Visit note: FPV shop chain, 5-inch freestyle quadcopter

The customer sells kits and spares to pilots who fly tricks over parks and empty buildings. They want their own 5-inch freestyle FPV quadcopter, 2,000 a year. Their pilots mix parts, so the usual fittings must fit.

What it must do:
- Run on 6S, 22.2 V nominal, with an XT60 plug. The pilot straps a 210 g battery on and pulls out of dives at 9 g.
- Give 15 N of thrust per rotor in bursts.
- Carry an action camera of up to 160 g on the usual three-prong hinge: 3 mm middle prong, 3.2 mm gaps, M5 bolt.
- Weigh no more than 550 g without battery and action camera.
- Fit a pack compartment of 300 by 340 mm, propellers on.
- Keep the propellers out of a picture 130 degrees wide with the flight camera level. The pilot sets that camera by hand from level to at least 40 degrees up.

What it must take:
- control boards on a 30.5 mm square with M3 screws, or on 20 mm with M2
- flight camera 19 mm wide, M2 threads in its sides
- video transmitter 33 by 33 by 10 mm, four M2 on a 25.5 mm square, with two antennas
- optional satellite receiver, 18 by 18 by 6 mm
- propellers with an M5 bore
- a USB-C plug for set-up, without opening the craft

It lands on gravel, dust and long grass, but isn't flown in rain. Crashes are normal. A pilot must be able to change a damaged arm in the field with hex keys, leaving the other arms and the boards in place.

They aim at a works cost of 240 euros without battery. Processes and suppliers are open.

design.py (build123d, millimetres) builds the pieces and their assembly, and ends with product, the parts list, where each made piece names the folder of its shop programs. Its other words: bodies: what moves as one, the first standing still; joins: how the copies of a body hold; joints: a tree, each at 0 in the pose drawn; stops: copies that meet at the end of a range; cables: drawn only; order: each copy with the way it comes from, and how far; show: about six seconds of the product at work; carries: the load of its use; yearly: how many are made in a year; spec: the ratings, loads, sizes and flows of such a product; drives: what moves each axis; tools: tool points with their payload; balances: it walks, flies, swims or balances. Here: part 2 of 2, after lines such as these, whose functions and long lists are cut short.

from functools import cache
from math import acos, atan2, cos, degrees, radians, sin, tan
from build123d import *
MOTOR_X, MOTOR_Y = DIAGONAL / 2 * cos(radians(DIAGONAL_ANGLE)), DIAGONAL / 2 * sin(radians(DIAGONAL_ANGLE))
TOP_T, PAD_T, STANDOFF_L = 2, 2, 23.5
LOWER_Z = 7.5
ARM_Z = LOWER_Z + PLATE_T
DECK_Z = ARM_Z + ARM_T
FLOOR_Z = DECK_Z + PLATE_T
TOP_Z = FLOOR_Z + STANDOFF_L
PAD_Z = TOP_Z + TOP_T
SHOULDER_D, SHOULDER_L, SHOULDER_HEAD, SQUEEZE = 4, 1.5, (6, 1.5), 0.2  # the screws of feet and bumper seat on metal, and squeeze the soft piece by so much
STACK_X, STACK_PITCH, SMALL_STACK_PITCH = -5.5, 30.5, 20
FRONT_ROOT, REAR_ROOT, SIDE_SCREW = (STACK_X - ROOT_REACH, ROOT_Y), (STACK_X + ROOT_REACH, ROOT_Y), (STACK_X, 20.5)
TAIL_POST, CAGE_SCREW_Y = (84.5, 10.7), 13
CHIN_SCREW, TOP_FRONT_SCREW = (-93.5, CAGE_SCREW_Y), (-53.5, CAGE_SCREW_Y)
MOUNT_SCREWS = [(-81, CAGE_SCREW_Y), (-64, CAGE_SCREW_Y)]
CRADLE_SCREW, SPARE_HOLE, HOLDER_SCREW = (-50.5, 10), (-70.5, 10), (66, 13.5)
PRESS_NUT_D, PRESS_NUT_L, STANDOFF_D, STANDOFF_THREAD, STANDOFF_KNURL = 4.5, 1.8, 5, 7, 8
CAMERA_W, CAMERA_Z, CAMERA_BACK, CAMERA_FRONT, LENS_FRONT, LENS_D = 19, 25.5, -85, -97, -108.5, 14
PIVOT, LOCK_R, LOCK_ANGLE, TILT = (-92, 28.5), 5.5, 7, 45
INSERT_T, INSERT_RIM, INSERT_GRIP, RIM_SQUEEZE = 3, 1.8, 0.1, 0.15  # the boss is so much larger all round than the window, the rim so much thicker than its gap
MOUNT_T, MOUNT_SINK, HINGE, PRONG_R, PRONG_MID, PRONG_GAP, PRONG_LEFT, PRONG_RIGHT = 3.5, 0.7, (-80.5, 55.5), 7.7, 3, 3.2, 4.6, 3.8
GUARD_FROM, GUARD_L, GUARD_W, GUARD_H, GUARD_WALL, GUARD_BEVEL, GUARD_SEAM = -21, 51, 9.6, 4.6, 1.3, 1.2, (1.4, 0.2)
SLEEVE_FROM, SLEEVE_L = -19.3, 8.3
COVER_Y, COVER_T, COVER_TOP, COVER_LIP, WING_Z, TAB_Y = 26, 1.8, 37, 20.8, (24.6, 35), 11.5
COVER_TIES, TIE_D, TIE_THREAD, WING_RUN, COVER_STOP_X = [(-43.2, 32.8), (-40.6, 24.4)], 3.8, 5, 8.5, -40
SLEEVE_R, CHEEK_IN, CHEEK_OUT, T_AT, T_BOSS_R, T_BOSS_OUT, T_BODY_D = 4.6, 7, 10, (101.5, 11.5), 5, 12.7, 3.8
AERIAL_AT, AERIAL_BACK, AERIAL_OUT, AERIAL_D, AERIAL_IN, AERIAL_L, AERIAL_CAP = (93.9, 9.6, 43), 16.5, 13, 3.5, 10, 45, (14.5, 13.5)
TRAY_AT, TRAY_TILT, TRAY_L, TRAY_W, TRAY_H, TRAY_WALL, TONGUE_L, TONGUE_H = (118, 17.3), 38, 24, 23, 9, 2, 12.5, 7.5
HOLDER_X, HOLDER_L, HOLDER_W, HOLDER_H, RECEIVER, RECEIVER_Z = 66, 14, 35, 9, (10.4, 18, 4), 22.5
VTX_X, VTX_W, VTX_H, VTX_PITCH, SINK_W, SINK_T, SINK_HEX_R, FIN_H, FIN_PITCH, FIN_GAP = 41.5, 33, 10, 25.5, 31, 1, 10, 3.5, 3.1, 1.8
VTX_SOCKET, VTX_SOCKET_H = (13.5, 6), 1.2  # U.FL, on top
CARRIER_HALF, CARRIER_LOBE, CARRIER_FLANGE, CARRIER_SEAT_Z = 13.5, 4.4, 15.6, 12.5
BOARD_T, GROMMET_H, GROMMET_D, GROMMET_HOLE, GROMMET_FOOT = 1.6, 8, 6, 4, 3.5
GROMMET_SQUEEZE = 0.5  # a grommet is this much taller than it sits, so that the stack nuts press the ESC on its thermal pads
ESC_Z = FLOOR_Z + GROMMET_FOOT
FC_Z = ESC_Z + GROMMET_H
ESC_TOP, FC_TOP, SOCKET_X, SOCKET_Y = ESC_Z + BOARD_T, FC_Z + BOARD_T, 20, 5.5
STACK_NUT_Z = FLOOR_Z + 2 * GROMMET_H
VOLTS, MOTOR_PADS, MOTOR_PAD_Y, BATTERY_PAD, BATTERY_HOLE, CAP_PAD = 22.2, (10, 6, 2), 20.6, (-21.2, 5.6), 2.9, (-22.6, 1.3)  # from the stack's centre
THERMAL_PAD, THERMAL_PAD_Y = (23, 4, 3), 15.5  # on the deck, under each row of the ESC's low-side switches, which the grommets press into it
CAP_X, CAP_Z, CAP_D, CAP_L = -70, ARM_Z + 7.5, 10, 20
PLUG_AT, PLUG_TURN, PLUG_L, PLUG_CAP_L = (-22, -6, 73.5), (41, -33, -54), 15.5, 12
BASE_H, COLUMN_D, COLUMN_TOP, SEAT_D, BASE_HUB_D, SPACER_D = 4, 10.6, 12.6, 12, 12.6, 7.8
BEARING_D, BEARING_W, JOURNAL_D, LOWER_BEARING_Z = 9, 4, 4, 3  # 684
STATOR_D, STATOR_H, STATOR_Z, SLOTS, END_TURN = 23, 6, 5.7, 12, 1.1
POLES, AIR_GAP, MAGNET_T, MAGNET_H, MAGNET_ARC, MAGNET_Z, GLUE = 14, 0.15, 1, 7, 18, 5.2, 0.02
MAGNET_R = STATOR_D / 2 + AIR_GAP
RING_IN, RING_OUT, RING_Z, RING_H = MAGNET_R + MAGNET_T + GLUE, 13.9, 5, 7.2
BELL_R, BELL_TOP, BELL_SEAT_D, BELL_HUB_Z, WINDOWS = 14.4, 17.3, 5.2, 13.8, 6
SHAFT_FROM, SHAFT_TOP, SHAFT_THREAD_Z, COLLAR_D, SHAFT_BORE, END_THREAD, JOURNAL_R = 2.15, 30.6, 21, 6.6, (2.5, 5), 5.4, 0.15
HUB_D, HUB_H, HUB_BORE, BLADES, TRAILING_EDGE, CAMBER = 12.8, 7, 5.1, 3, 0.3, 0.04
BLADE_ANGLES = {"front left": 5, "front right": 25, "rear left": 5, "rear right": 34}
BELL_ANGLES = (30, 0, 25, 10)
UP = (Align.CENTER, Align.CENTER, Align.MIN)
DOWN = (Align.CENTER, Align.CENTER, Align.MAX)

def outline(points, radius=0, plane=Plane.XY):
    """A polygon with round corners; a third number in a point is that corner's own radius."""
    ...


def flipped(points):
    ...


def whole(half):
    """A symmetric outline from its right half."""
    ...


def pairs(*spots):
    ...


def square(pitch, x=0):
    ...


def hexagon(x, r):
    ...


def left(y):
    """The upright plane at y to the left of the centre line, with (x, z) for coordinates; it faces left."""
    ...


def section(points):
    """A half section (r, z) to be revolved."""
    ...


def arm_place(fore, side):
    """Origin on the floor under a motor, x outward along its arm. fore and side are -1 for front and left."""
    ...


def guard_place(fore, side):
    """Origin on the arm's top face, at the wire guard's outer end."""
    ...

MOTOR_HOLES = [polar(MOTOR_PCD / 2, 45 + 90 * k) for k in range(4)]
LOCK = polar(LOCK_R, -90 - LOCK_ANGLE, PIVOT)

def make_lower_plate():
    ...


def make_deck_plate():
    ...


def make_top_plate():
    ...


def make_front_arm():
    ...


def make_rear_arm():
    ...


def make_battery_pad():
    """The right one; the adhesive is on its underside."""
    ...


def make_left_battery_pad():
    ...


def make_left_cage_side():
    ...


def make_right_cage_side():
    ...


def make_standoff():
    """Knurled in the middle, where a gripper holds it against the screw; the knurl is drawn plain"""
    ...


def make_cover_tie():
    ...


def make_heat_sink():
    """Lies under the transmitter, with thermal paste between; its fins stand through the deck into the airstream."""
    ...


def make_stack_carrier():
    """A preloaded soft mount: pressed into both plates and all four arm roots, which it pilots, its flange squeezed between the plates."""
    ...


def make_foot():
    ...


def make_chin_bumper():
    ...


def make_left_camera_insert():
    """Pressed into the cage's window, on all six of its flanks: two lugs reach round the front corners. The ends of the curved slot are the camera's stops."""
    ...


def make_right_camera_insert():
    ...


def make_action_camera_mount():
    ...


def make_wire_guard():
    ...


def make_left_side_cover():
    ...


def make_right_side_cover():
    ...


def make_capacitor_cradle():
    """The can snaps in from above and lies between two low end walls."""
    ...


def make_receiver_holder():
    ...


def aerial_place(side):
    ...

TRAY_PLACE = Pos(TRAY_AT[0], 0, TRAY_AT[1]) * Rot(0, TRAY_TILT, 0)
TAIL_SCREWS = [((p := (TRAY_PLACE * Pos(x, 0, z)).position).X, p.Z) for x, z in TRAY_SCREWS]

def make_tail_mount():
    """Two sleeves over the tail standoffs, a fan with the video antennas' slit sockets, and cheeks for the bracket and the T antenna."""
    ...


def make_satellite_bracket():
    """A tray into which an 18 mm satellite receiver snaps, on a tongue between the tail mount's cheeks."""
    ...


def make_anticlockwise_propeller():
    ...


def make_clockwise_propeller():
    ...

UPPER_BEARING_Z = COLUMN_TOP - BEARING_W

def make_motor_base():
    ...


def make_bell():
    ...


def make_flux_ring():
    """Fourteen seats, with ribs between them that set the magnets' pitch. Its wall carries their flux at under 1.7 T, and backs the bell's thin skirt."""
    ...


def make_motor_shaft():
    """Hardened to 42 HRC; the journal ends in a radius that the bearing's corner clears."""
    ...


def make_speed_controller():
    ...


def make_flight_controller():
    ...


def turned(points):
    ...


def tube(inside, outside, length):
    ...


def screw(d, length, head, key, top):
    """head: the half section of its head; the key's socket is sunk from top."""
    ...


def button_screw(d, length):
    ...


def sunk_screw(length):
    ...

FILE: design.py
def shoulder_screw(length):
    """Its origin is the shoulder's face; length is the thread's."""
    r, top = SHOULDER_HEAD[0] / 2, SHOULDER_L + SHOULDER_HEAD[1]
    return screw(3, length, [(1.5, 0), (SHOULDER_D / 2, 0), (SHOULDER_D / 2, SHOULDER_L), (r, SHOULDER_L), (r, top - 0.3), (r - 0.3, top)], 2, top)


def cap_screw(length):
    return screw(2, length, [(1, 0), (1.9, 0), (1.9, 1.8), (1.75, 2)], 1.5, 2)


def tapping_screw(length):
    return screw(2.2, length, [(1.1, 0), (2.1, 0), (2.1, 1), (1.4, 1.8)], 1.5, 1.8)


def make_stack_nut():
    with BuildPart() as nut:
        extrude(outline(hexagon(0, 5.5 / 3 ** 0.5)), 2.4)
        revolve(section([(0, 2.4), (2.6, 2.4), (2.6, 3.5), (2.2, 4), (0, 4)]), Axis.Z)
        Hole(1.5)
    return nut.part


def make_press_nut():  # its knurl, which bites 0.1 a side into the plate, is drawn plain
    return turned([(1.5, -PRESS_NUT_L), (PRESS_NUT_D / 2 + 0.02, -PRESS_NUT_L), (PRESS_NUT_D / 2 + 0.02, 0), (3, 0), (3, 1), (1.5, 1)])


def make_propeller_nut():
    with BuildPart() as nut:
        revolve(section([(0, 0), (5.6, 0), (5.6, 0.7), (3.9, 1.6), (3.9, 5.2), (3.2, 6), (0, 6)]), Axis.Z)
        extrude(outline(hexagon(0, 8 / 3 ** 0.5), 0.4), 4.2)
        Hole(2.5)
    return nut.part


def make_grommet():
    r, waist, top = GROMMET_D / 2, GROMMET_HOLE / 2, GROMMET_H + GROMMET_SQUEEZE
    return turned([(1.5, 0), (r, 0), (r, GROMMET_FOOT), (waist, GROMMET_FOOT), (waist, GROMMET_FOOT + BOARD_T), (r, GROMMET_FOOT + BOARD_T), (r, top), (1.5, top)])


def make_thermal_pad():
    """Leads the bridges' heat into the deck, which is the ESC's heat spreader."""
    with BuildPart() as pad:
        Box(*THERMAL_PAD, align=UP)
    return pad.part


def make_o_ring():
    """Stretched over the journal, so that it stays there until the washer is on."""
    with BuildPart() as ring:
        Torus(2.4, 0.5)
    return ring.part


@cache
def make_stator_core():
    with BuildPart() as core:
        with BuildSketch():
            Circle(STATOR_D / 2)
            with PolarLocations(STATOR_D / 2, SLOTS, 180 / SLOTS):
                Rectangle(3, 1.4, mode=Mode.SUBTRACT)
            Circle(STATOR_D / 2 - 0.8, mode=Mode.SUBTRACT)
            Circle(COLUMN_D / 2 + 1.2)
            with PolarLocations(8.5, SLOTS):
                Rectangle(5, 1.6)
            Circle(COLUMN_D / 2 + GLUE, mode=Mode.SUBTRACT)
        extrude(amount=STATOR_H)
    return core.part


def make_winding():
    """Twelve coils round the teeth, and the ring of links between them."""
    with BuildPart() as winding:
        for k in range(SLOTS):
            turns = [outline(whole([(-w, STATOR_H / 2 + END_TURN), (w, STATOR_H / 2 + END_TURN)]), 1.1, Plane.YZ.offset(r)) for r, w in ((6.6, 1.65), (10.4, 2.55))]
            loft([Rot(0, 0, k * 360 / SLOTS) * Pos(0, 0, STATOR_H / 2) * turn for turn in turns])
        revolve(section([(6.3, -0.8), (7.2, -0.8), (7.2, -0.1), (6.3, -0.1)]), Axis.Z)
        add(make_stator_core(), mode=Mode.SUBTRACT)
    return winding.part


def make_magnet():
    with BuildPart() as magnet:
        revolve(section([(MAGNET_R, 0), (MAGNET_R + MAGNET_T, 0), (MAGNET_R + MAGNET_T, MAGNET_H), (MAGNET_R, MAGNET_H)]), Axis.Z, MAGNET_ARC)
        chamfer(magnet.edges().filter_by(GeomType.LINE).group_by(Axis.Z)[-1], 0.3)
    return magnet.part


def make_lead_sleeve():
    with BuildPart() as sleeve:
        for w, z0, z1, mode in ((3.9, 0, 3.2, Mode.ADD), (3.2, 0.5, 2.7, Mode.SUBTRACT)):
            extrude(outline([(-w, z0), (w, z0), (w, z1), (-w, z1)], (z1 - z0) / 2 - 0.1, Plane.YZ), SLEEVE_L, mode=mode)
    return sleeve.part


def make_camera():
    half = CAMERA_W / 2
    with BuildPart() as camera:
        with Locations(((CAMERA_BACK + CAMERA_FRONT) / 2, 0, CAMERA_Z)):
            Box(CAMERA_BACK - CAMERA_FRONT, CAMERA_W, CAMERA_W)
        fillet(camera.edges().filter_by(Axis.X), 2.5)
        chamfer(camera.faces().sort_by(Axis.X)[0].edges(), 1.5)
        reach, r = CAMERA_FRONT - LENS_FRONT, LENS_D / 2
        barrel = turned([(0, 0), (r - 0.4, 0), (r - 0.4, 3), (r - 1.2, 3), (r - 1.2, 5), (r, 6), (r, reach - 0.6), (r - 0.6, reach), (r - 1.6, reach), (r - 2, reach - 1), (2.5, reach - 0.3), (0, reach - 0.1)])
        add(Pos(CAMERA_FRONT, 0, CAMERA_Z) * Rot(0, -90, 0) * barrel)
        with Locations(left(half - 2), left(2 - half)), Locations(PIVOT, LOCK):
            Cylinder(1, 4, mode=Mode.SUBTRACT)
    return camera.part


def make_video_transmitter():
    with BuildPart() as unit:
        extrude(outline(whole([(-VTX_W / 2, VTX_W / 2), (VTX_W / 2, VTX_W / 2)]), 3), VTX_H)
        chamfer(unit.faces().sort_by(Axis.Z)[-1].edges(), 0.8)
        with Locations(*[(0, 3 * k, VTX_H) for k in range(-3, 4)]):
            Box(20, 1.4, 0.8, align=DOWN, mode=Mode.SUBTRACT)
        with Locations(*[(0, side * VTX_W / 2, 5) for side in (-1, 1)]):
            Box(20, 1.6, 2.4, mode=Mode.SUBTRACT)
        with Locations(*square(VTX_PITCH)):
            Hole(1)
        with Locations((0, 0, VTX_H)), Locations(*pairs(VTX_SOCKET)):
            Cylinder(1, VTX_SOCKET_H, align=UP)
    return unit.part


def make_receiver():
    with BuildPart() as unit:
        Box(*RECEIVER, align=UP)
        fillet(unit.edges(), 0.9)
    return unit.part


def make_video_antenna():
    r, (cap_d, cap_h) = AERIAL_D / 2, AERIAL_CAP
    neck = AERIAL_L - cap_h
    with BuildPart() as antenna:
        revolve(section([(0, -AERIAL_IN), (r, -AERIAL_IN), (r, 0.5), (2.6, 0.5), (2.6, 3), (r, 6), (r, neck - 2.5), (2.8, neck - 2), (2.8, neck), (cap_d / 2, neck, 2), (cap_d / 2 - 0.3, AERIAL_L, 2), (0, AERIAL_L)]), Axis.Z)
    return antenna.part


def make_t_antenna():
    half = [(T_BODY_D / 2, 11.5), (0.65, 12.5), (0.65, 22.5), (1.5, 24), (1.6, 28.5), (0.8, 29.5), (0, 29.5)]
    return turned(flipped(half)[::-1] + half)


def make_capacitor():
    r = CAP_D / 2
    return turned([(0, 0), (r, 0, 0.6), (r, CAP_L - 3.5), (r - 0.4, CAP_L - 2.7), (r, CAP_L - 1.9), (r, CAP_L, 0.6), (0, CAP_L)])


def xt60_section(grow, x):
    """The XT60's keyed outline, 15.6 x 8.1: the square end (+y) is plus and takes the red lead, the bevelled end is minus."""
    w, h = 7.8 + grow, 4.05 + grow
    return outline(whole([(w, h), (2.6 - w, h), (-w, h - 2.6)]), 0.6, Plane.YZ.offset(x))


def make_battery_plug():
    with BuildPart() as plug:
        extrude(xt60_section(0, 0), PLUG_L)
        extrude(xt60_section(0.4, 0), 1.5)
        extrude(xt60_section(-0.8, 8), 8, mode=Mode.SUBTRACT)
        with Locations((11.5, -3.6), (11.5, 3.6)):
            Cylinder(1.75, 7, rotation=(0, 90, 0))
    return plug.part


def make_plug_cap():
    with BuildPart() as cap:
        loft([xt60_section(0, 0), xt60_section(-0.9, -PLUG_CAP_L)])
        with Locations(*[(x, 0, side * (4.25 + 0.9 * x / PLUG_CAP_L)) for x in (-3, -5, -7) for side in (-1, 1)]):  # grip grooves
            Box(0.9, 8, 1, mode=Mode.SUBTRACT)
    return cap.part


# ---- Where the motors stand
ROTORS = {"front left": (-1, -1), "front right": (-1, 1), "rear left": (1, -1), "rear right": (1, 1)}
CLOCKWISE = ("front left", "rear right")
ARM_PLACES = [arm_place(*signs) for signs in ROTORS.values()]
STATORS = [place * Pos(0, 0, DECK_Z) for place in ARM_PLACES]
SPINNERS = {name: Pos(fore * MOTOR_X, side * MOTOR_Y, DECK_Z) * Rot(0, 0, BLADE_ANGLES[name]) for name, (fore, side) in ROTORS.items()}
PLUG_PLACE = Pos(*PLUG_AT) * Rot(0, 0, PLUG_TURN[2]) * Rot(0, PLUG_TURN[1], 0) * Rot(PLUG_TURN[0], 0, 0)
OVER = Rot(180, 0, 0)
WASHER_Z = SHAFT_FROM - 0.5


def from_side(spots, y):
    """Places for screws that go in from the left and from the right, their heads at y."""
    return [Pos(x, side * y, z) * Rot(-90 * side, 0, 0) for side in (-1, 1) for x, z in spots]


def copies(shape, places):
    return [place * shape for place in places]


def standing(spots, z, turn=Rot(0, 0, 0)):
    return [Pos(x, y, z) * turn for x, y in spots]


if __name__ == "__main__":
    turned_over = Pos(0, 0, DECK_Z) * OVER
    spinners = list(SPINNERS.values())
    bearing_heights = [Pos(0, 0, z) for z in (LOWER_BEARING_Z, UPPER_BEARING_Z)]
    assembly = Compound(children=[
        Pos(0, 0, LOWER_Z) * make_lower_plate(),  # Lower plate-1
        Pos(0, 0, DECK_Z) * make_deck_plate(),  # Deck plate-1
        Pos(0, 0, TOP_Z) * make_top_plate(),  # Top plate-1
        *copies(make_front_arm(), [Pos(0, 0, ARM_Z), turned_over]),  # Front arm
        *copies(make_rear_arm(), [Pos(0, 0, ARM_Z), turned_over]),  # Rear arm
        Pos(0, 0, PAD_Z) * make_battery_pad(),  # Battery pad-1
        Pos(0, 0, PAD_Z) * make_left_battery_pad(),  # Left battery pad-1
        Pos(0, 0, 0) * make_left_cage_side(),  # Left cage side-1
        Pos(0, 0, 0) * make_right_cage_side(),  # Right cage side-1
        *copies(make_standoff(), standing(pairs(REAR_ROOT, TAIL_POST), FLOOR_Z)),  # Standoff
        *copies(make_cover_tie(), from_side(COVER_TIES, -TAB_Y)[:2]),  # Cover tie
        Pos(VTX_X, 0, FLOOR_Z) * make_heat_sink(),  # Heat sink-1
        Pos(STACK_X, 0, 0) * make_stack_carrier(),  # Stack carrier-1
        *copies(make_foot(), ARM_PLACES),  # Foot
        Pos(0, 0, 0) * make_chin_bumper(),  # Chin bumper-1
        Pos(0, 0, 0) * make_left_camera_insert(),  # Left camera insert-1
        Pos(0, 0, 0) * make_right_camera_insert(),  # Right camera insert-1
        Pos(0, 0, 0) * make_action_camera_mount(),  # Action camera mount-1
        *copies(make_wire_guard(), [guard_place(*signs) for signs in ROTORS.values()]),  # Wire guard
        Pos(0, 0, 0) * make_left_side_cover(),  # Left side cover-1
        Pos(0, 0, 0) * make_right_side_cover(),  # Right side cover-1
        Pos(0, 0, 0) * make_capacitor_cradle(),  # Capacitor cradle-1
        Pos(HOLDER_X, 0, FLOOR_Z) * make_receiver_holder(),  # Receiver holder-1
        Pos(0, 0, 0) * make_tail_mount(),  # Tail mount-1
        TRAY_PLACE * make_satellite_bracket(),  # Satellite bracket-1
        *copies(make_motor_base(), STATORS),  # Motor base
        *copies(make_stator_core(), [place * Pos(0, 0, STATOR_Z) for place in STATORS]),  # Stator core
        *copies(make_winding(), [place * Pos(0, 0, STATOR_Z) for place in STATORS]),  # Winding
        *copies(tube(6, BEARING_D, BEARING_W), [place * z for place in STATORS for z in bearing_heights]),  # Outer ring
        *copies(tube(JOURNAL_D, 5.6, BEARING_W), [place * z for place in spinners for z in bearing_heights]),  # Inner ring
        *copies(make_bell(), [place * Rot(0, 0, angle) for place, angle in zip(spinners, BELL_ANGLES)]),  # Bell
        *copies(make_flux_ring(), [place * Pos(0, 0, RING_Z) for place in spinners]),  # Flux ring
        *copies(make_magnet(), [place * Pos(0, 0, MAGNET_Z) * Rot(0, 0, k * 360 / POLES) for place in spinners for k in range(POLES)]),  # Magnet
        *copies(make_motor_shaft(), spinners),  # Motor shaft
        *copies(make_o_ring(), [place * Pos(0, 0, (SHAFT_FROM + LOWER_BEARING_Z) / 2) for place in spinners]),  # O-ring
        *copies(tube(2.7, 6, 0.5), [place * Pos(0, 0, WASHER_Z) for place in spinners]),  # Shaft washer
        *copies(button_screw(2.5, 5), [place * Pos(0, 0, WASHER_Z) * OVER for place in spinners]),  # Shaft screw
        *copies(make_clockwise_propeller(), [place * Pos(0, 0, BELL_TOP) for name, place in SPINNERS.items() if name in CLOCKWISE]),  # Clockwise propeller
        *copies(make_anticlockwise_propeller(), [place * Pos(0, 0, BELL_TOP) for name, place in SPINNERS.items() if name not in CLOCKWISE]),  # Anticlockwise propeller
        *copies(make_propeller_nut(), [place * Pos(0, 0, BELL_TOP + HUB_H) for place in spinners]),  # Propeller nut
        *copies(make_lead_sleeve(), [place * Pos(SLEEVE_FROM, 0) for place in STATORS]),  # Lead sleeve
        *copies(make_thermal_pad(), standing(pairs((STACK_X, THERMAL_PAD_Y)), FLOOR_Z)),  # Thermal pad
        Pos(STACK_X, 0, ESC_Z) * make_speed_controller(),  # Speed controller-1
        Pos(STACK_X, 0, FC_Z) * make_flight_controller(),  # Flight controller-1
        *copies(make_grommet(), [place for z in (FLOOR_Z, FLOOR_Z + GROMMET_H) for place in standing(square(STACK_PITCH, STACK_X), z)]),  # Grommet
        Pos(0, 0, 0) * make_camera(),  # Camera-1
        Pos(VTX_X, 0, FLOOR_Z + SINK_T) * make_video_transmitter(),  # Video transmitter-1
        Pos(HOLDER_X, 0, RECEIVER_Z) * make_receiver(),  # Receiver-1
        *copies(make_video_antenna(), [aerial_place(-1), aerial_place(1)]),  # Video antenna
        Pos(T_AT[0], 0, T_AT[1]) * Rot(90, 0, 0) * make_t_antenna(),  # T antenna-1
        Pos(CAP_X, 0, CAP_Z) * Rot(0, 90, 0) * make_capacitor(),  # Capacitor-1
        PLUG_PLACE * make_battery_plug(),  # Battery plug-1
        PLUG_PLACE * make_plug_cap(),  # Plug cap-1
        *copies(make_press_nut(), standing(pairs(FRONT_ROOT, SIDE_SCREW), FLOOR_Z)),  # Press nut
        *copies(sunk_screw(10), standing(pairs(FRONT_ROOT, SIDE_SCREW), LOWER_Z, OVER)),  # Arm screw
        *copies(sunk_screw(14), standing(pairs(REAR_ROOT), LOWER_Z, OVER)),  # Long arm screw
        *copies(sunk_screw(6), standing(pairs(TOP_FRONT_SCREW, REAR_ROOT, TAIL_POST), PAD_Z)),  # Top screw
        *copies(button_screw(3, 8), standing(pairs(TAIL_POST), DECK_Z, OVER)),  # Frame screw
        *copies(shoulder_screw(6), standing(pairs(CHIN_SCREW), LOWER_Z, OVER)),  # Chin screw
        *copies(button_screw(3, 6), standing(pairs(*MOUNT_SCREWS), TOP_Z + MOUNT_T - MOUNT_SINK)),  # Mount screw
        *copies(button_screw(3, 8), [place * Pos(u, v, ARM_Z) * OVER for place in ARM_PLACES for u, v in MOTOR_HOLES if u < 0]),  # Motor screw
        *copies(shoulder_screw(8), [place * Pos(u, v, ARM_Z) * OVER for place in ARM_PLACES for u, v in MOTOR_HOLES if u > 0]),  # Foot screw
        *copies(button_screw(3, 25), standing(square(STACK_PITCH, STACK_X), CARRIER_SEAT_Z, OVER)),  # Stack screw
        *copies(make_stack_nut(), standing(square(STACK_PITCH, STACK_X), STACK_NUT_Z)),  # Stack nut
        *copies(cap_screw(6), from_side([PIVOT, LOCK], CAMERA_W / 2 + INSERT_T)),  # Camera screw
        *copies(cap_screw(6), from_side(COVER_TIES, TAB_Y + COVER_T)),  # Cover screw
        *copies(cap_screw(8), standing(square(VTX_PITCH, VTX_X), DECK_Z, OVER)),  # Transmitter screw
        *copies(tapping_screw(8), standing(pairs(CRADLE_SCREW), LOWER_Z, OVER) + standing(pairs(HOLDER_SCREW), DECK_Z, OVER)),  # Holder screw
        *copies(tapping_screw(9.5), from_side(TAIL_SCREWS, CHEEK_OUT)),  # Tail screw
    ])


# ---- The product
YELLOW, NEON, MATT_BLACK, ANODISED = "#f2b705 plastic", "#c8dc0a", "#262628 anodised aluminium", "#1e1e20 anodised aluminium"
ALLOY, SHAFT_STEEL = "aluminium 7075-T6", "stainless steel 420"


def made(name, material, finish):
    return {"folder": name.lower().replace(" ", "_"), "material": material, "finish": finish}


def thread(male, d, pitch, start, end):
    return {"male": male, "d": d, "pitch": pitch, "from": list(start), "to": list(end)}


def named(piece, *numbers):
    return [f"{piece}-{n}" for n in numbers]


def all_of(piece, count):
    return named(piece, *range(1, count + 1))


MADE = [(("Lower plate", "Deck plate", "Top plate", "Front arm", "Rear arm"), ALLOY, MATT_BLACK),
        (("Battery pad", "Left battery pad"), "rubber EPDM", "#38383a rubber"),
        (("Left cage side", "Right cage side", "Standoff", "Cover tie"), ALLOY, ANODISED),
        (("Heat sink",), "aluminium 6061-T6", ANODISED),
        (("Stack carrier", "Foot", "Chin bumper", "Left camera insert", "Right camera insert", "Action camera mount", "Capacitor cradle", "Receiver holder", "Tail mount", "Satellite bracket"), "TPU", YELLOW),
        (("Wire guard", "Left side cover", "Right side cover"), "PC", "#202022 plastic"),
        (("Clockwise propeller", "Anticlockwise propeller"), "PC", NEON + " plastic"),
        (("Motor base", "Bell"), ALLOY, NEON + " paint"),
        (("Flux ring",), "mild steel S235", "zinc steel"),
        (("Motor shaft",), SHAFT_STEEL, "stainless steel"),
        (("Speed controller", "Flight controller"), "FR4", "black plastic")]
pieces = {name: made(name, material, finish) for names, material, finish in MADE for name in names}
pieces["Standoff"]["threads"] = [thread(False, 3, 0.5, (0, 0, z), (0, 0, to)) for z, to in ((0, STANDOFF_THREAD), (STANDOFF_L, STANDOFF_L - STANDOFF_THREAD))]
SCREWS = {"Frame screw": "ISO7380 M3x8", "Mount screw": "ISO7380 M3x6", "Motor screw": "ISO7380 M3x8", "Stack screw": "ISO7380 M3x25", "Shaft screw": "ISO7380 M2.5x5", "Camera screw": "ISO4762 M2x6",
          "Cover screw": "ISO4762 M2x6", "Transmitter screw": "ISO4762 M2x8", "Holder screw": "TAPPING 2.2x8", "Tail screw": "TAPPING 2.2x9.5"}
pieces |= {name: {"bought": size, "finish": "blackened steel"} for name, size in SCREWS.items()}
SUNK, SHOULDER = "countersunk socket screw with a small head of 5.5,", "low-head socket shoulder screw, shoulder 4 x 1.5,"
for name, kind, head, length, grams in (("Arm screw", SUNK, 1.5, 10, 0.55), ("Long arm screw", SUNK, 1.5, 14, 0.75), ("Top screw", SUNK, 1.5, 6, 0.4), ("Foot screw", SHOULDER, 0, 8, 0.8), ("Chin screw", SHOULDER, 0, 6, 0.7)):
    pieces[name] = {"bought": f"{kind} M3x{length}", "material": "steel", "finish": "blackened steel", "grams": grams, "threads": [thread(True, 3, 0.5, (0, 0, -head), (0, 0, -length))]}
STATOR, PLUG = "wound frameless stator 2306, 12 slots, 1950 rpm/V, 25.2 V 40 A, with three 20 AWG leads", "XT60H battery plug 60 A with cap"
pieces |= {
    "Stack nut": {"bought": "ISO10511 M3", "finish": "#7a2a9a paint"},
    "Press nut": {"bought": "knurled press nut M3 for 2 mm plate", "material": "steel", "finish": "zinc steel", "grams": 0.3, "threads": [thread(False, 3, 0.5, (0, 0, 1), (0, 0, -PRESS_NUT_L))]},
    "Propeller nut": {"bought": "flanged nylon-insert lock nut M5, low", "material": "steel", "finish": "#4a4a48 paint", "grams": 1.7, "threads": [thread(False, 5, 0.8, (0, 0, 0), (0, 0, 6))]},
    "Shaft washer": {"bought": "ISO7089 M2.5", "finish": "brass"},
    "O-ring": {"bought": "ORING 3.8x1"},
    "Outer ring": {"bought": "BEARING 684"},
    "Inner ring": {"bought": "BEARING 684"},
    "Stator core": {"bought": STATOR, "material": "electrical steel", "finish": "#2c3a34 paint", "grams": 7.2},
    "Winding": {"bought": STATOR, "material": "copper", "finish": "#7a3414 paint", "grams": 7},
    "Magnet": {"bought": "arc magnet N52H 7 x 3.8 x 1", "material": "neodymium", "finish": "nickel", "grams": 0.2},
    "Lead sleeve": {"bought": "adhesive-lined heat-shrink sleeve 8 mm", "material": "rubber", "finish": "black rubber", "grams": 0.1},
    "Grommet": {"bought": "silicone damping grommet M3 for a 4 mm hole", "material": "silicone", "finish": "#e0b010 rubber", "grams": 0.17},
    "Thermal pad": {"bought": "insulating thermal pad 23 x 4 x 3, 6 W/mK, adhesive on one side", "material": "silicone", "finish": "#505458 rubber", "grams": 0.9},
    "Camera": {"bought": "digital HD FPV camera 19 mm, 3.3 V 0.5 W", "material": "aluminium", "finish": "black plastic", "grams": 7.2,
               "threads": [thread(False, 2, 0.4, (x, side * CAMERA_W / 2, z), (x, side * (CAMERA_W / 2 - 4), z)) for side in (-1, 1) for x, z in (PIVOT, LOCK)]},
    "Video transmitter": {"bought": "digital video transmitter 5.8 GHz, 9 V 6 W", "material": "aluminium", "finish": "#1e1e20 paint", "grams": 17.6,
                          "threads": [thread(False, 2, 0.4, (x, y, 0), (x, y, VTX_H)) for x, y in square(VTX_PITCH)]},
    "Receiver": {"bought": "radio receiver 2.4 GHz, 5 V 0.5 W, sleeved", "material": "FR4", "finish": "#6b5536 plastic", "grams": 1.2},
    "Video antenna": {"bought": "circular-polarised antenna 5.8 GHz on a stalk", "material": "PC", "finish": "black plastic", "grams": 3},
    "T antenna": {"bought": "T dipole antenna 2.4 GHz", "material": "PVC", "finish": "black plastic", "grams": 0.9},
    "Capacitor": {"bought": "low-ESR electrolytic capacitor 1000 uF 35 V, 10 x 20", "material": "aluminium", "finish": "black plastic", "grams": 2.8},
    "Battery plug": {"bought": PLUG, "material": "PA6", "finish": "#eaa80a plastic", "grams": 3.6},
    "Plug cap": {"bought": PLUG, "material": "PA6", "finish": "#4c4c50 plastic", "grams": 0.7},
}

SIDES, UPWARD, DOWNWARD = ((-1, "Left"), (1, "Right")), [0, 0, 1], [0, 0, -1]
PROPELLERS = ["Clockwise propeller-1", "Anticlockwise propeller-1", "Anticlockwise propeller-2", "Clockwise propeller-2"]
ARMS, PADS = ["Front arm-1", "Front arm-2", "Rear arm-1", "Rear arm-2"], ["Battery pad-1", "Left battery pad-1"]


def put(names, way=UPWARD, travel=40):
    return {"put": [names] if isinstance(names, str) else names, "from": list(way), "travel": travel}


bodies = {"frame": ["Lower plate-1"], "camera": ["Camera-1", *all_of("Camera screw", 4)]}
# The four camera screws squeeze both inserts against the camera, and both inserts' slots are stops; only the left ones are named
joints = [{"name": "camera tilt", "type": "hinge", "on": "frame", "moves": "camera", "at": [PIVOT[0], 0, PIVOT[1]], "axis": [0, 1, 0], "range": [0, TILT], "holds_by": ["Left camera insert-1", "Camera-1"]}]

joins, drives, motor_steps, locked = [], [], [], [(name, "Camera-1") for name in all_of("Camera screw", 4)]
for n, (name, (fore, side)) in enumerate(ROTORS.items(), 1):
    bell, ring, shaft, base, core, winding = (f"{piece}-{n}" for piece in ("Bell", "Flux ring", "Motor shaft", "Motor base", "Stator core", "Winding"))
    magnets = named("Magnet", *range(POLES * (n - 1) + 1, POLES * n + 1))
    inner, outer = named("Inner ring", 2 * n - 1, 2 * n), named("Outer ring", 2 * n - 1, 2 * n)
    retainers = [f"{piece}-{n}" for piece in ("O-ring", "Shaft washer", "Shaft screw")]
    bodies[f"{name} rotor"] = [bell, ring, shaft, *magnets, *inner, *retainers, PROPELLERS[n - 1], f"Propeller nut-{n}"]
    joints.append({"name": name, "type": "hinge", "on": "frame", "moves": f"{name} rotor", "at": [fore * MOTOR_X, side * MOTOR_Y, DECK_Z], "axis": DOWNWARD if name in CLOCKWISE else UPWARD})
    # 4.9 mN m an ampere, less friction: 15 A steady, 40 A in bursts, which turn the propeller at 31,000 rpm for 15 N
    drives.append({"joint": name, "by": [core, ring], "rated": 0.07, "peak": 0.19, "speed": 31000 * 6, "brake": False})
    joins += [[shaft, bell, "press"], [f"O-ring-{n}", shaft, "press"], [ring, bell, "glue"], [core, base, "glue"], *[[magnet, ring, "glue"] for magnet in magnets], *[[o, base, "press"] for o in outer],
              [f"Wire guard-{n}", ARMS[n - 1], "glue"]]  # the guard is taped on, and peels off
    locked += [(f"Shaft screw-{n}", shaft), *[(copy, base) for kind in ("Motor screw", "Foot screw") for copy in named(kind, 2 * n - 1, 2 * n)]]
    # The finished rotor is balanced to G2.5 with epoxy putty in the bell's rim; the putty is left out
    motor_steps += [{"group": f"rotor {n}", "steps": [{"put": [bell]}, put(ring, DOWNWARD), put(magnets, DOWNWARD), put(shaft, DOWNWARD)]},
                    {"group": f"motor {n}", "steps": [{"put": [base]}, put([outer[0], inner[0]], DOWNWARD), put([outer[1], inner[1]]), put([core, winding]), put(f"@rotor {n}"), *[put(r, DOWNWARD) for r in retainers]]}]
joins += [*[[nut, "Deck plate-1", "press"] for nut in all_of("Press nut", 4)], *[[pad, "Top plate-1", "glue"] for pad in PADS],
          *[["Stack carrier-1", other, "press"] for other in ("Lower plate-1", "Deck plate-1", *all_of("Stack screw", 4))], *[[f"{word} camera insert-1", f"{word} cage side-1", "press"] for _, word in SIDES],
          *[[aerial, "Tail mount-1", "press"] for aerial in (*all_of("Video antenna", 2), "T antenna-1")], ["Capacitor-1", "Capacitor cradle-1", "snap"],
          *[[f"{word} side cover-1", f"Standoff-{n}", "snap"] for n, (_, word) in enumerate(SIDES, 1)]]
joins += [["Receiver-1", "Receiver holder-1", "glue"]]  # double-sided tape
joins += [[pad, "Deck plate-1", "glue"] for pad in all_of("Thermal pad", 2)]  # by the pad's own silicone adhesive, until the ESC clamps it
joins += [[*pair, "glue"] for pair in locked]  # medium thread locker, which a key undoes; the frame's M3 screws have it too

order = [
    *motor_steps,
    {"group": "deck", "steps": [{"put": ["Deck plate-1"]}, put(all_of("Press nut", 4)), put("Heat sink-1"), put("Video transmitter-1"), put(all_of("Transmitter screw", 4), DOWNWARD), put("Receiver holder-1"),
                                put(named("Holder screw", 3, 4), DOWNWARD), put("Receiver-1"), put(named("Standoff", 3, 4)), put(all_of("Frame screw", 2), DOWNWARD)]},
    {"group": "ESC", "steps": [{"put": ["Speed controller-1"]}, put(all_of("Grommet", 4))]},
    {"group": "controller", "steps": [{"put": ["Flight controller-1"]}, put(named("Grommet", 5, 6, 7, 8))]},
    {"group": "tail", "steps": [{"put": ["Tail mount-1"]}, put("Satellite bracket-1", [sin(radians(TRAY_TILT)), 0, cos(radians(TRAY_TILT))]), put(named("Tail screw", 1, 2), [0, -1, 0]), put(named("Tail screw", 3, 4), [0, 1, 0]),
                                put("T antenna-1", [0, 1, 0], 70)]},
    {"group": "nose", "steps": [{"put": ["Camera-1"]}, *[put(names, [0, side, 0]) for side, word in SIDES for names in (f"{word} camera insert-1", named("Camera screw", 2 + side, 3 + side), f"{word} cage side-1")],
                                put("Action camera mount-1"), put(all_of("Mount screw", 4))]},
    {"group": "carrier", "steps": [{"put": ["Stack carrier-1"]}, put(all_of("Stack screw", 4), DOWNWARD)]},
    {"put": ["Lower plate-1"]}, put("@carrier"), *[put(name) for name in ARMS], put("@deck"), put(named("Standoff", 1, 2)), put(all_of("Long arm screw", 2), DOWNWARD), put(all_of("Arm screw", 4), DOWNWARD),
    put("Capacitor cradle-1"), put(named("Holder screw", 1, 2), DOWNWARD), put("Capacitor-1"),
    put("@nose"), put("Chin bumper-1", [-0.6, 0, -0.8]), put(all_of("Chin screw", 2), DOWNWARD),
    *[put(f"@motor {n}") for n in range(1, 5)], put(all_of("Motor screw", 8), DOWNWARD), put(all_of("Foot", 4), DOWNWARD), put(all_of("Foot screw", 8), DOWNWARD),
    *[put(f"Lead sleeve-{n}", -Plane(place).x_dir) for n, place in enumerate(ARM_PLACES, 1)],
    put(all_of("Thermal pad", 2)), put("@ESC"), put("@controller"), put(all_of("Stack nut", 4)), put(all_of("Wire guard", 4)),
    put("Left side cover-1", [0, -1, 0]), put(all_of("Cover tie", 2)), put(named("Cover screw", 1, 2), [0, -1, 0]), put("Right side cover-1", [0, 1, 0]), put(named("Cover screw", 3, 4), [0, 1, 0]),
    put("@tail"), *[put(f"Video antenna-{n}", Plane(aerial_place(side)).z_dir) for n, side in ((1, -1), (2, 1))], put("Top plate-1"), put(all_of("Top screw", 6)),
    put(PADS), put(["Battery plug-1", "Plug cap-1"]), put(PROPELLERS), put(all_of("Propeller nut", 4)),
]

# ---- Wiring
RED, BLACK, WHITE = "#c8281a", "#1c1c1e", "#e6e6e6"


def cable(d, colour, points, start="frame"):
    spots = [Vector(*p) for p in points]
    ways = [(b - a).normalized() for a, b in zip(spots, spots[1:])]
    ways = [ways[0], *[(a + b).normalized() for a, b in zip(ways, ways[1:])], ways[-1]]
    return {"d": d, "finish": f"{colour} plastic", "through": [["frame" if k else start, list(p), list(w)] for k, (p, w) in enumerate(zip(spots, ways))]}


def motor_lead(fore, side, k):
    """From the winding through sleeve and guard, under the cover's wing, to a pad on the ESC's edge."""
    v, lane = fore * side * (k - 1) * 1.9, 19.3 + 1.9 * k
    along = [(arm_place(fore, side) * Pos(u, v, DECK_Z + z)).position for u, z in ((-8, 4.3), (-10, 2.2), (-13, 1.6), (SLEEVE_FROM, 1.6))]
    along += [(guard_place(fore, side) * Pos(u, v, z)).position for u, z in ((-5, 1.6), (5 - GUARD_L, 1.6), (-GUARD_L, 2))]
    bend = (-30 + 1.7 * k, 22.2 + 0.9 * k, 19.6) if fore < 0 else (20.5 - 2.1 * k, 24.5 + 1.2 * k, 19.6)
    turn = (STACK_X + fore * 20.5 if fore > 0 else STACK_X - 20.5 + 1.5 * k, lane + 0.2, 23.1 - 0.9 * k)
    pad = STACK_X + fore * MOTOR_PADS[k]
    inside = [bend, turn, (pad + fore * 4.5, lane, ESC_TOP + 1.1), (pad, min(lane, MOTOR_PAD_Y + 0.6), ESC_TOP + 0.8)]
    return cable(1.8, WHITE, along + [(x, side * y, z) for x, y, z in inside])


def battery_lead(side, colour, *arch):
    end = [(PLUG_PLACE * Pos(x, side * 3.4)).position for x in (-PLUG_CAP_L - 2, -PLUG_CAP_L)]
    x, y = STACK_X + BATTERY_PAD[0], side * BATTERY_PAD[1]
    return cable(3.6, colour, [(x + 1.5, y, ESC_TOP + 1.7), (x - 4, y, ESC_TOP + 3), (-38, side * 4, 28.2), (-46, side * 3, 29.2), (-53, side * 2.4, 35), (-56.3, side * 2.1, 44), *arch, *end])


def wire_run(colours, points, d=0.9):
    """Wires side by side, across y."""
    return [cable(d, colour, [(x, y + k - (len(colours) - 1) / 2, z) for x, y, z in points]) for k, colour in enumerate(colours)]


SOCKET = STACK_X + SOCKET_X
VTX_Z = FLOOR_Z + SINK_T
COAX_X, COAX_Y, COAX_Z = VTX_X + VTX_SOCKET[0], VTX_SOCKET[1], VTX_Z + VTX_H + VTX_SOCKET_H
# Battery rail: 6S, 22.2 V (25.2 full), 60 A steady, 160 A for seconds; XT60 plug and two 14 AWG leads to the ESC, with the 1000 uF capacitor across it.
# The pilot straps the battery on, so neither it nor its straps are drawn. As is usual on such craft, there is no fuse: the flight controller watches voltage and current.
# Motors: each on its own three-phase bridge of the ESC, 40 A at the peak, by three 20 AWG leads; back-EMF stands for an encoder; the bridge slows the rotor, and nothing holds it.
# The bridges' switches have 1.4 milliohm: hot, they lose 4 W in all at 4 x 15 A, and 29 W in a burst of 4 x 40 A; two thermal pads lead the heat into the deck.
# Flight controller: battery rail, four throttle signals and the current signal by the eight-way harness; gyro and barometer are on its 3.3 V, and a TVS array guards its USB port.
# 9 V, 2 A (flight controller): video transmitter, four wires in a six-way plug; the transmitter feeds the camera by its coaxial cable, and both video antennas.
# 5 V, 2 A (flight controller): receiver, four wires in a four-way plug; the receiver feeds the T antenna. Disarm and failsafe stop the motors; the plug isolates them.
# Battery, capacitor and motor leads are soldered; the others end in keyed JST-SH or coaxial plugs, whose housings are left out
cables = [
    *[motor_lead(fore, side, k) for fore, side in ROTORS.values() for k in range(3)],
    battery_lead(1, RED, (-49, 6.5, 58.5), (-35.5, 9.5, 64.5)), battery_lead(-1, BLACK, (-51, 0.5, 57.5), (-38.5, 4, 62)),
    *[cable(1, colour, [(CAP_X + CAP_L, side * 2.5, CAP_Z), (-42, side * 2, CAP_Z + 1.5), (-34, side * 1.3, ESC_Z + 0.8), (STACK_X + CAP_PAD[0] - 2.5, side * CAP_PAD[1], ESC_TOP + 0.5), (STACK_X + CAP_PAD[0], side * CAP_PAD[1], ESC_TOP + 0.5)])
      for side, colour in ((1, RED), (-1, BLACK))],
    *wire_run([*[WHITE] * 6, RED, BLACK], [(SOCKET + 0.5, 0, ESC_Z - 1.2), (SOCKET + 3.5, 0, ESC_Z - 1), (SOCKET + 6.6, 0, ESC_Z + 2.8), (SOCKET + 3.5, 0, FC_Z - 1.4), (SOCKET, 0, FC_Z - 1.2)]),
    *[cable(0.9, colour, [(SOCKET, -SOCKET_Y + k - 1.5, FC_TOP + 1.2), (24, -SOCKET_Y + k - 1.5, FC_TOP + 1.4), (34 + 1.5 * k, -12.5, FC_TOP + 1), (38.5 + 1.5 * k, -18.6, VTX_Z + 8.5), (41 + 1.5 * k, -VTX_W / 2 + 0.5, VTX_Z + 5)])
      for k, colour in enumerate((RED, BLACK, WHITE, "#8a8a8a"))],
    *wire_run([RED, BLACK, "#e0c020", "#2a8a3a"], [(SOCKET, SOCKET_Y, FC_TOP + 1.2), (24, SOCKET_Y - 1, FC_TOP + 2.4), (42, -10, 34), (55, -10, 31), (HOLDER_X - 3, -6, RECEIVER_Z + RECEIVER[2] + 0.3)]),
    cable(1.8, BLACK, [(CAMERA_BACK, 0, CAMERA_Z), (-79, -1, CAMERA_Z - 0.5), (-73.5, -6.5, CAMERA_Z), (-67.5, -5.5, 29.5), (-65, 2, 31.5), (-59.5, 7, 33.5), (-52, 7.5, 36.5), (-36, 7, 37.5), (0, 0, 36.5), (16, 0, 35.5), (25, 0, 32.5), (30, 0, VTX_Z + VTX_H)], "camera"),
    *[cable(1.2, BLACK, [(aerial_place(side) * Pos(0, 0, -AERIAL_IN)).position, (89.8, side * 5.6, 29.5), (85, side * 3.6, 27.5), (77, side * 7, 32), (68, side * 8, 32.5), (COAX_X + 5, side * COAX_Y, COAX_Z + 1), (COAX_X, side * COAX_Y, COAX_Z + 0.5)]) for side in (-1, 1)],
    cable(1.1, BLACK, [(HOLDER_X + RECEIVER[0] / 2, 0, RECEIVER_Z + 2.5), (78, 0, RECEIVER_Z + 2), (90, 0, 19.5), (T_AT[0] - 1.4, 0, T_AT[1] + 1.3)]),
]

SPIN = {name: 2160 for name in ROTORS}
product = {
    "name": "5-inch freestyle FPV quadcopter",
    "yearly": 2000,
    "pieces": pieces,
    "bodies": bodies,
    "joins": joins,
    "joints": joints,
    "stops": [{"joint": "camera tilt", "at": at, "between": ["Camera screw-2", "Left camera insert-1"]} for at in (0, TILT)],
    "drives": drives,
    "tools": [{"on": "Action camera mount-1", "at": [HINGE[0], 0, HINGE[1]], "payload_kg": 0.16}],  # the action camera brings the other half of this hinge, and its bolt
    "balances": True,
    "cables": cables,
    "order": order,
    "show": [{"move": {"camera tilt": 30}, "seconds": 1}, {"move": {name: 360 for name in ROTORS}, "seconds": 1}, {"move": SPIN, "seconds": 3, "steady": True}, {"move": {"camera tilt": 0}, "seconds": 1}],
    "carries": [{"on": PADS, "newtons": 20}],  # a 210 g battery in a 9 g pull-out
    "spec": {"grams": 415,
             "volts": VOLTS, "loads": [{"on": nut, "newtons": 15, "way": UPWARD} for nut in all_of("Propeller nut", 4)]},  # full thrust
}
